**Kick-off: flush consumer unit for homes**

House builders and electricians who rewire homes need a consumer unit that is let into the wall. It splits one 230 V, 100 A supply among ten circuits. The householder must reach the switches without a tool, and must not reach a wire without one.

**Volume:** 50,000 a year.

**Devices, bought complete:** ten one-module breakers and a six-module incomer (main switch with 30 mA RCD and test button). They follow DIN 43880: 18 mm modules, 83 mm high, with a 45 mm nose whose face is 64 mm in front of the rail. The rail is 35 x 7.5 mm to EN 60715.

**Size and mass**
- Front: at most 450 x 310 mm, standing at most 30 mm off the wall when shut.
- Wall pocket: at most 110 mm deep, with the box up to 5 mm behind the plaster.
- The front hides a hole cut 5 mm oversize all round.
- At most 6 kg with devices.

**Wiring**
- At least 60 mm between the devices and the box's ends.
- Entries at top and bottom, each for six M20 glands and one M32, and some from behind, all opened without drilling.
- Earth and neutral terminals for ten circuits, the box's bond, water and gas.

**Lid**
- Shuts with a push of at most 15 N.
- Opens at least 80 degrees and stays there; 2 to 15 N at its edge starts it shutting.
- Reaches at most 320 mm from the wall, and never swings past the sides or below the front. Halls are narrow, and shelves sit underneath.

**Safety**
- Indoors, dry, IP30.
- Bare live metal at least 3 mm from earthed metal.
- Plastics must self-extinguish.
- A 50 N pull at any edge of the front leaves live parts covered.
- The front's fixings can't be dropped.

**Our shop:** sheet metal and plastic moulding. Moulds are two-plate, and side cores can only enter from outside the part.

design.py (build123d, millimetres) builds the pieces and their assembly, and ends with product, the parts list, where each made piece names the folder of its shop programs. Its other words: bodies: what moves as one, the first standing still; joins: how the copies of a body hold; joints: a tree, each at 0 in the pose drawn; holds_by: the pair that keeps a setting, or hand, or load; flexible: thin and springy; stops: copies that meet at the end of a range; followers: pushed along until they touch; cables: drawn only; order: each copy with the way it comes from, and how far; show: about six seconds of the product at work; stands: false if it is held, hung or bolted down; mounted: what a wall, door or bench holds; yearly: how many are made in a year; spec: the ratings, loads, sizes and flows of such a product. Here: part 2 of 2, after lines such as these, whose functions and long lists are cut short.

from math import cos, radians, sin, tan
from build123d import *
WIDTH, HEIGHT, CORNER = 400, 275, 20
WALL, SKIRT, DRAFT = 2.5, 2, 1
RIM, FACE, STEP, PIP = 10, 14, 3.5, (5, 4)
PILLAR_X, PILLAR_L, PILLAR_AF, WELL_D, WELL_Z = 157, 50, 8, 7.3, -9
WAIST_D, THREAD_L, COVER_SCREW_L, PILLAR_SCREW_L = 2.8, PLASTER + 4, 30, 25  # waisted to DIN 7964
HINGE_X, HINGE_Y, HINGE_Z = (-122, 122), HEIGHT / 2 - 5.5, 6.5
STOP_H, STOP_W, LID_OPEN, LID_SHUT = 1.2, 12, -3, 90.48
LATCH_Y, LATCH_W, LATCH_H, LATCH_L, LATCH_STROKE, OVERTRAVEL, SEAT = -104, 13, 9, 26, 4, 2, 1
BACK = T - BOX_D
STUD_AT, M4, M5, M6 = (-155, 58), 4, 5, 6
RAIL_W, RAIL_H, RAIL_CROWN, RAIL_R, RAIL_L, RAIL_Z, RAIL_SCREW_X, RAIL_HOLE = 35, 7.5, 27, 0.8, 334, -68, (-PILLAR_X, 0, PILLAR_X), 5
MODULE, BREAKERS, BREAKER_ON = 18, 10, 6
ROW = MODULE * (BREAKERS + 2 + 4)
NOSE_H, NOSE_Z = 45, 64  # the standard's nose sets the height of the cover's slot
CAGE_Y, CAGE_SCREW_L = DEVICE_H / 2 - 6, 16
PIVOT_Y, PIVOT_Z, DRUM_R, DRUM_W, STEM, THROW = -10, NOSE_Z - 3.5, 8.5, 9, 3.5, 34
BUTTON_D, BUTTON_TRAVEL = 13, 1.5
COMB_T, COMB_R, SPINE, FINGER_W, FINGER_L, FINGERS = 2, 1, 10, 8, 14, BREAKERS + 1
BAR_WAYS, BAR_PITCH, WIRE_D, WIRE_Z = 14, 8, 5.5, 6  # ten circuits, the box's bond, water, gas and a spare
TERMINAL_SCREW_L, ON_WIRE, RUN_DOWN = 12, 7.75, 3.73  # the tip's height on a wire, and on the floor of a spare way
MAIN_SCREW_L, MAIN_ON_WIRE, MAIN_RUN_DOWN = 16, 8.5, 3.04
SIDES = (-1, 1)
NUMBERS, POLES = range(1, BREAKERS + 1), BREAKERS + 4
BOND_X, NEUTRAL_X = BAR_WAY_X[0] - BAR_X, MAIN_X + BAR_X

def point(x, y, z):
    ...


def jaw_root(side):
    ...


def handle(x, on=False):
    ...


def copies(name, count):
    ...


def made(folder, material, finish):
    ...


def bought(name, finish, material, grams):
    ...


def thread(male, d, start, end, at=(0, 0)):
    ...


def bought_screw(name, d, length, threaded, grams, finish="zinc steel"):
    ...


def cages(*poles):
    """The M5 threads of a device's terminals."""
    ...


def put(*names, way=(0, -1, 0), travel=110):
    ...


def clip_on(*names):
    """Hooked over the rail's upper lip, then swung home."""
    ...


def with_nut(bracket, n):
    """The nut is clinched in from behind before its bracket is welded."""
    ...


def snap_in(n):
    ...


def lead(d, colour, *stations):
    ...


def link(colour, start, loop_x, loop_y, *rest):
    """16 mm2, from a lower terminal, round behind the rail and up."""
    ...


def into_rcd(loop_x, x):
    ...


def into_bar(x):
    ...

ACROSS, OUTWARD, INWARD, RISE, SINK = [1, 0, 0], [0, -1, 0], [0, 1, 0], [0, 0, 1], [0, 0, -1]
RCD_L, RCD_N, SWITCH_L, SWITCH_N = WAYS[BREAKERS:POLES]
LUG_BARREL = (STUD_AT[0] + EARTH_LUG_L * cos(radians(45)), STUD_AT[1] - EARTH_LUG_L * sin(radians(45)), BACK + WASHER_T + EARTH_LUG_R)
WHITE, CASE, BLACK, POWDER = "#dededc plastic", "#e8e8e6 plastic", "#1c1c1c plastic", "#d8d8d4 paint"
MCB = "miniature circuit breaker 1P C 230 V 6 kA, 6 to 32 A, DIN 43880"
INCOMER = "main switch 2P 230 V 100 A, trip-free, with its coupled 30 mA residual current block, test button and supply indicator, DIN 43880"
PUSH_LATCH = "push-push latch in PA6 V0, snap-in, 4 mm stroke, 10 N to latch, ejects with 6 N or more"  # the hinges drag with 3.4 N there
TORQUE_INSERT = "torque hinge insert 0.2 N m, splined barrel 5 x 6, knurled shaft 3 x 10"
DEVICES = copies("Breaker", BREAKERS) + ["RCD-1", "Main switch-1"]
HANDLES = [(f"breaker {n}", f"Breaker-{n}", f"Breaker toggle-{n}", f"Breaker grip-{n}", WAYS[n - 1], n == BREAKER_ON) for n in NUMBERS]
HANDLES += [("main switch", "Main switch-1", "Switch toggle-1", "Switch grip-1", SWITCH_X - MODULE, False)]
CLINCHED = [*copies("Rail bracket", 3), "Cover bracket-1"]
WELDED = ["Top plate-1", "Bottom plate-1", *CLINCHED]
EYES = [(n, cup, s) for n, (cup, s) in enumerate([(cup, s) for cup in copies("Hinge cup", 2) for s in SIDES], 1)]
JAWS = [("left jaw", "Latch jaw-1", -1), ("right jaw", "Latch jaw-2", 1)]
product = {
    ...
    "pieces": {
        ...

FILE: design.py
        "Rail bracket": made("rail_bracket", "steel DC01", POWDER),
        "Rail": made("rail", "galvanised steel DX51D", "zinc steel"),
        "Bar carrier": made("bar_carrier", "PA6-GF30 V0", "light grey plastic"),
        "Earth bar": made("terminal_bar", "brass C360", "brass"),
        "Neutral bar": made("terminal_bar", "brass C360", "brass"),
        "Busbar": made("busbar", "copper", "copper"),
        "Busbar shield": made("busbar_shield", "PC V0", "light grey plastic") | {"flexible": True},

        "Cover": made("cover", "PC-ABS V0", WHITE),
        "Lid": made("lid", "PC-ABS V0", WHITE),
        "Hinge cup": made("hinge_cup", "PC-ABS V0", WHITE),
        "Insert": made("insert", "PP V0", "#23873f plastic"),
        "Striker": made("striker", "cold-heading steel C10C", "zinc steel"),
        "Breaker": bought(MCB, CASE, "PA6 V0", 100) | cages(0),
        "Breaker toggle": bought(MCB, CASE, "PA6 V0", 2),
        "Breaker grip": bought(MCB, BLACK, "PA6 V0", 1),
        "RCD": bought(INCOMER, CASE, "PA6 V0", 210) | cages(-MODULE / 2, MODULE / 2),
        "RCD button": bought(INCOMER, CASE, "PA6 V0", 1),
        "Main switch": bought(INCOMER, CASE, "PA6 V0", 290) | cages(-1.5 * MODULE, -0.5 * MODULE),
        "Switch toggle": bought(INCOMER, CASE, "PA6 V0", 4),
        "Switch grip": bought(INCOMER, BLACK, "PA6 V0", 1),
        "Cage screw": bought_screw("terminal screw M5 x 16, supplied with the devices", M5, CAGE_SCREW_L, CAGE_SCREW_L, 3),
        "End stop": bought("screw-clamp end stop for 35 mm rail", "grey plastic", "PA6 V0", 10),
        "Latch": bought(PUSH_LATCH, BLACK, "PA6 V0", 2.5),
        "Latch slider": bought(PUSH_LATCH, BLACK, "PA6 V0", 0.8),
        "Latch jaw": bought(PUSH_LATCH, BLACK, "PA6 V0", 0.1),
        "Hinge barrel": bought(TORQUE_INSERT, "steel", "stainless steel 304", 0.6),
        "Hinge shaft": bought(TORQUE_INSERT, "steel", "stainless steel 420", 0.8),
        "Earth lug": bought("crimp ring terminal DIN 46234 5-10, tinned", "tin", "copper", 2.2),
        "Cover screw": bought_screw("captive pan head screw DIN 7964 M4 x 30", M4, COVER_SCREW_L, THREAD_L, 2.7, POWDER),
        "Pillar screw": bought_screw("captive cheese head screw DIN 7964 M4 x 25", M4, PILLAR_SCREW_L, THREAD_L, 2.3, POWDER),
        "Pillar": bought("hexagon spacer M4 x 50, male and female, with a locking patch on its stud", "zinc steel", "free-cutting steel 11SMnPb30", 21)
        | {"threads": [thread(True, M4, 0, -8), thread(False, M4, PILLAR_L, PILLAR_L - THREAD_L - 1)]},
        "Cup screw": {"bought": "TAPPING 2.9x9.5"},
        "Rail screw": {"bought": "ISO7045 M4x6"},
        "Clinch nut": {"bought": "CLINCH M4"},
        "Carrier stud": {"bought": "STUD M4x12"},
        "Carrier washer": {"bought": "ISO7089 M4"},
        "Carrier nut": {"bought": "ISO10511 M4"},
        "Terminal screw": bought_screw("cheese head screw ISO 7048 M4 x 12", M4, TERMINAL_SCREW_L, TERMINAL_SCREW_L, 1.6),
        "Main screw": bought_screw("cheese head screw ISO 7048 M6 x 16", M6, MAIN_SCREW_L, MAIN_SCREW_L, 5),
        "Bar screw": {"bought": "TAPPING 2.9x22"},
        "Earth stud": {"bought": "STUD M5x12"},
        "Earth washer": bought("toothed lock washer DIN 6798 A 5.3", "zinc steel", "spring steel", 0.3),
        "Earth nut": {"bought": "ISO4032 M5"},
    },
    "bodies": {
        "frame": ["Back box-1"],
        "lid": ["Lid-1", "Striker-1", *copies("Hinge shaft", 4)],
        "latch slider": ["Latch slider-1"],
        **{name: [jaw] for name, jaw, _ in JAWS},
        "test button": ["RCD button-1"],
        **{name: [lever, cap] for name, _, lever, cap, _, _ in HANDLES},
    },
    "joins": [
        *[[name, "Back box-1", "weld"] for name in WELDED],  # spot welds
        *[[name, "Back box-1", "press"] for name in ["Earth stud-1", *copies("Carrier stud", 2)]],  # self-clinching
        *[[f"Clinch nut-{n}", name, "press"] for n, name in enumerate(CLINCHED, 1)],  # self-clinching
        *[[name, "Rail-1", "snap"] for name in DEVICES],
        *[[name, "Rail-1", "clamp"] for name in copies("End stop", 2)],
        ["Switch grip-1", "Switch toggle-1", "press"],  # as bought
        ["Busbar shield-1", "Busbar-1", "clamp"],  # its lips are drawn as extruded, 0.2 into the copper
        *[[name, "Cover-1", "snap"] for name in ["Latch-1", *copies("Insert", 2)]],
        *[[f"Hinge barrel-{n}", cup, "press"] for n, cup, _ in EYES],  # the splines are drawn plain, at their mean diameter
        *[[f"Hinge shaft-{n}", "Lid-1", "press"] for n, _, _ in EYES],  # the knurl is drawn plain, at its mean diameter
        ["Striker-1", "Lid-1", "press"],  # pressed in hot, so that the boss flows into knurl and groove
    ],
    "joints": [
        {"name": "lid", "type": "hinge", "on": "frame", "moves": "lid", "at": point(0, HINGE_Y, HINGE_Z), "axis": ACROSS,
         "range": [LID_OPEN, LID_SHUT], "holds_by": ["Hinge shaft-1", "Hinge barrel-1"]},
        {"name": "latch", "type": "slide", "on": "frame", "moves": "latch slider", "at": point(0, LATCH_Y, FACE), "axis": INWARD,
         "range": [0, LATCH_STROKE + OVERTRAVEL]},
        *[{"name": name, "type": "hinge", "on": "latch slider", "moves": name, "at": point(*jaw_root(s)), "axis": [0, 0, -s], "range": [0, 10]} for name, _, s in JAWS],
        {"name": "test button", "type": "slide", "on": "frame", "moves": "test button", "at": point(RCD_N, PIVOT_Y, RAIL_Z + NOSE_Z), "axis": INWARD,
         "range": [0, BUTTON_TRAVEL]},
        *[{"name": name, "type": "hinge", "on": "frame", "moves": name, "at": list(handle(x).position), "axis": ACROSS,
           "range": [0, 2 * THROW] if on else [-2 * THROW, 0], "holds_by": [lever, case]} for name, case, lever, _, x, on in HANDLES],
    ],
    "stops": [{"joint": "lid", "at": LID_OPEN, "between": ["Lid-1", "Hinge cup-1"]}, {"joint": "lid", "at": LID_SHUT, "between": ["Striker-1", "Latch slider-1"]}],
    # The heart-shaped track that keeps the slider in, and so the lid shut, lies inside the bought latch
    "followers": [{"joint": "latch", "between": ["Latch slider-1", "Striker-1"], "toward": -1},
                  *[{"joint": name, "between": [jaw, "Latch-1"], "toward": -1} for name, jaw, _ in JAWS]],
    # The supply, behind its 100 A service fuse, and the circuits are wired on site. Stripped ends are drawn with their insulation
    "cables": [
        link("brown", SWITCH_L, RCD_N + 9, -66, *into_rcd(RCD_N + 9, RCD_L)),
        link("blue", SWITCH_N, SWITCH_L + 9, -66, *into_rcd(SWITCH_L + 9, RCD_N)),
        link("blue", RCD_N, RCD_L - 18, -72, *into_bar(NEUTRAL_X)),
        lead(6, "#9ab820", (LUG_BARREL, [1, 0, -1]), ((-130, 44, BACK + 9), ACROSS), *into_bar(BOND_X)),  # earth bond, 10 mm2
    ],
    "order": [
        put("Back box-1"),
        put("Bottom plate-1", way=SINK, travel=20),
        *[step for n, name in enumerate(CLINCHED, 1) for step in with_nut(name, n)],
        put("Top plate-1", way=RISE, travel=20),
        put("Earth stud-1", *copies("Carrier stud", 2), way=INWARD, travel=15),
        put("Earth washer-1"), put("Earth lug-1"), put("Earth nut-1"),
        put("Rail-1"), put(*copies("Rail screw", 2)),
        {"group": "bars", "steps": [put("Bar carrier-1"), put("Earth bar-1", "Neutral bar-1", travel=25),
                                    put(*copies("Bar screw", 4), travel=30), put(*copies("Terminal screw", 2 * BAR_WAYS), *copies("Main screw", 2), travel=15)]},
        put("@bars"), put(*copies("Carrier washer", 2)), put(*copies("Carrier nut", 2)),
        clip_on("Main switch-1", "Switch toggle-1", "Switch grip-1", "RCD-1", "RCD button-1"),
        *[clip_on(f"Breaker-{n}", f"Breaker toggle-{n}", f"Breaker grip-{n}") for n in reversed(NUMBERS)],
        *[{"put": [f"End stop-{n}"], "path": [[s * ((RAIL_L - ROW) / 2 + 1), 0, 0], [0, 0, -65], [0, -110, 0]]} for n, s in enumerate(SIDES, 1)],
        put("Pillar-1"),
        {"group": "comb", "steps": [put("Busbar-1"), put("Busbar shield-1", way=SINK, travel=20)]},
        {"put": ["@comb"], "path": [[0, 0, -FINGER_L], [0, -110, 0]]},
        put(*copies("Cage screw", 2 * POLES), travel=60),  # they come captive in the devices, and are only tightened here
        {"group": "front", "steps": [
            put("Cover-1"),
            put("Latch-1", "Latch slider-1", *copies("Latch jaw", 2), travel=35),
            snap_in(1),
            {"group": "lid", "steps": [put("Lid-1"), put("Striker-1", way=SINK, travel=15), put(*copies("Hinge cup", 2), way=SINK, travel=25),
                                       *[put(f"Hinge barrel-{n}", f"Hinge shaft-{n}", way=(s, 0, 0), travel=20) for n, _, s in EYES]]},
            {"put": ["@lid"], "path": [[0, FACE + 2, 0], [0, 0, 30]]},
            put(*copies("Cup screw", 4), way=INWARD, travel=25)]},
        put("@front", travel=50),
        put("Cover screw-1", "Pillar screw-1", travel=45),
        snap_in(2),
    ],
    "show": [
        {"move": {"main switch": -2 * THROW}, "seconds": 0.6},
        {"move": {name: -2 * THROW for name, *_, on in HANDLES[:BREAKERS] if not on}, "seconds": 0.8},
        {"move": {"lid": LID_SHUT}, "seconds": 1.6},  # pressed home, latched, then pressed again to open
        {"move": {"lid": 90}, "seconds": 0.5},
        {"move": {"lid": LID_SHUT}, "seconds": 0.2},
        {"move": {"lid": 0}, "seconds": 1.5},
        {"move": {"test button": BUTTON_TRAVEL}, "seconds": 0.3},
        {"move": {"main switch": 0}, "seconds": 0.1},  # the test trips it
        {"move": {"test button": 0}, "seconds": 0.3},
    ],
    "stands": False,
    "mounted": ["Back box-1"],
    "spec": {"volts": 230, "ip": 30, "size": [WIDTH, None, None],
             "loads": [{"on": "Cover-1", "newtons": 50, "way": OUTWARD, "at": point(x, HEIGHT / 2 - SKIRT, RIM / 2)} for x in (0, WIDTH / 2 - CORNER)],
             "work": [{"drive": "lid", "by": "finger", "out": "latch", "travel": LATCH_STROKE + 1.5, "newtons": 12}]},
}
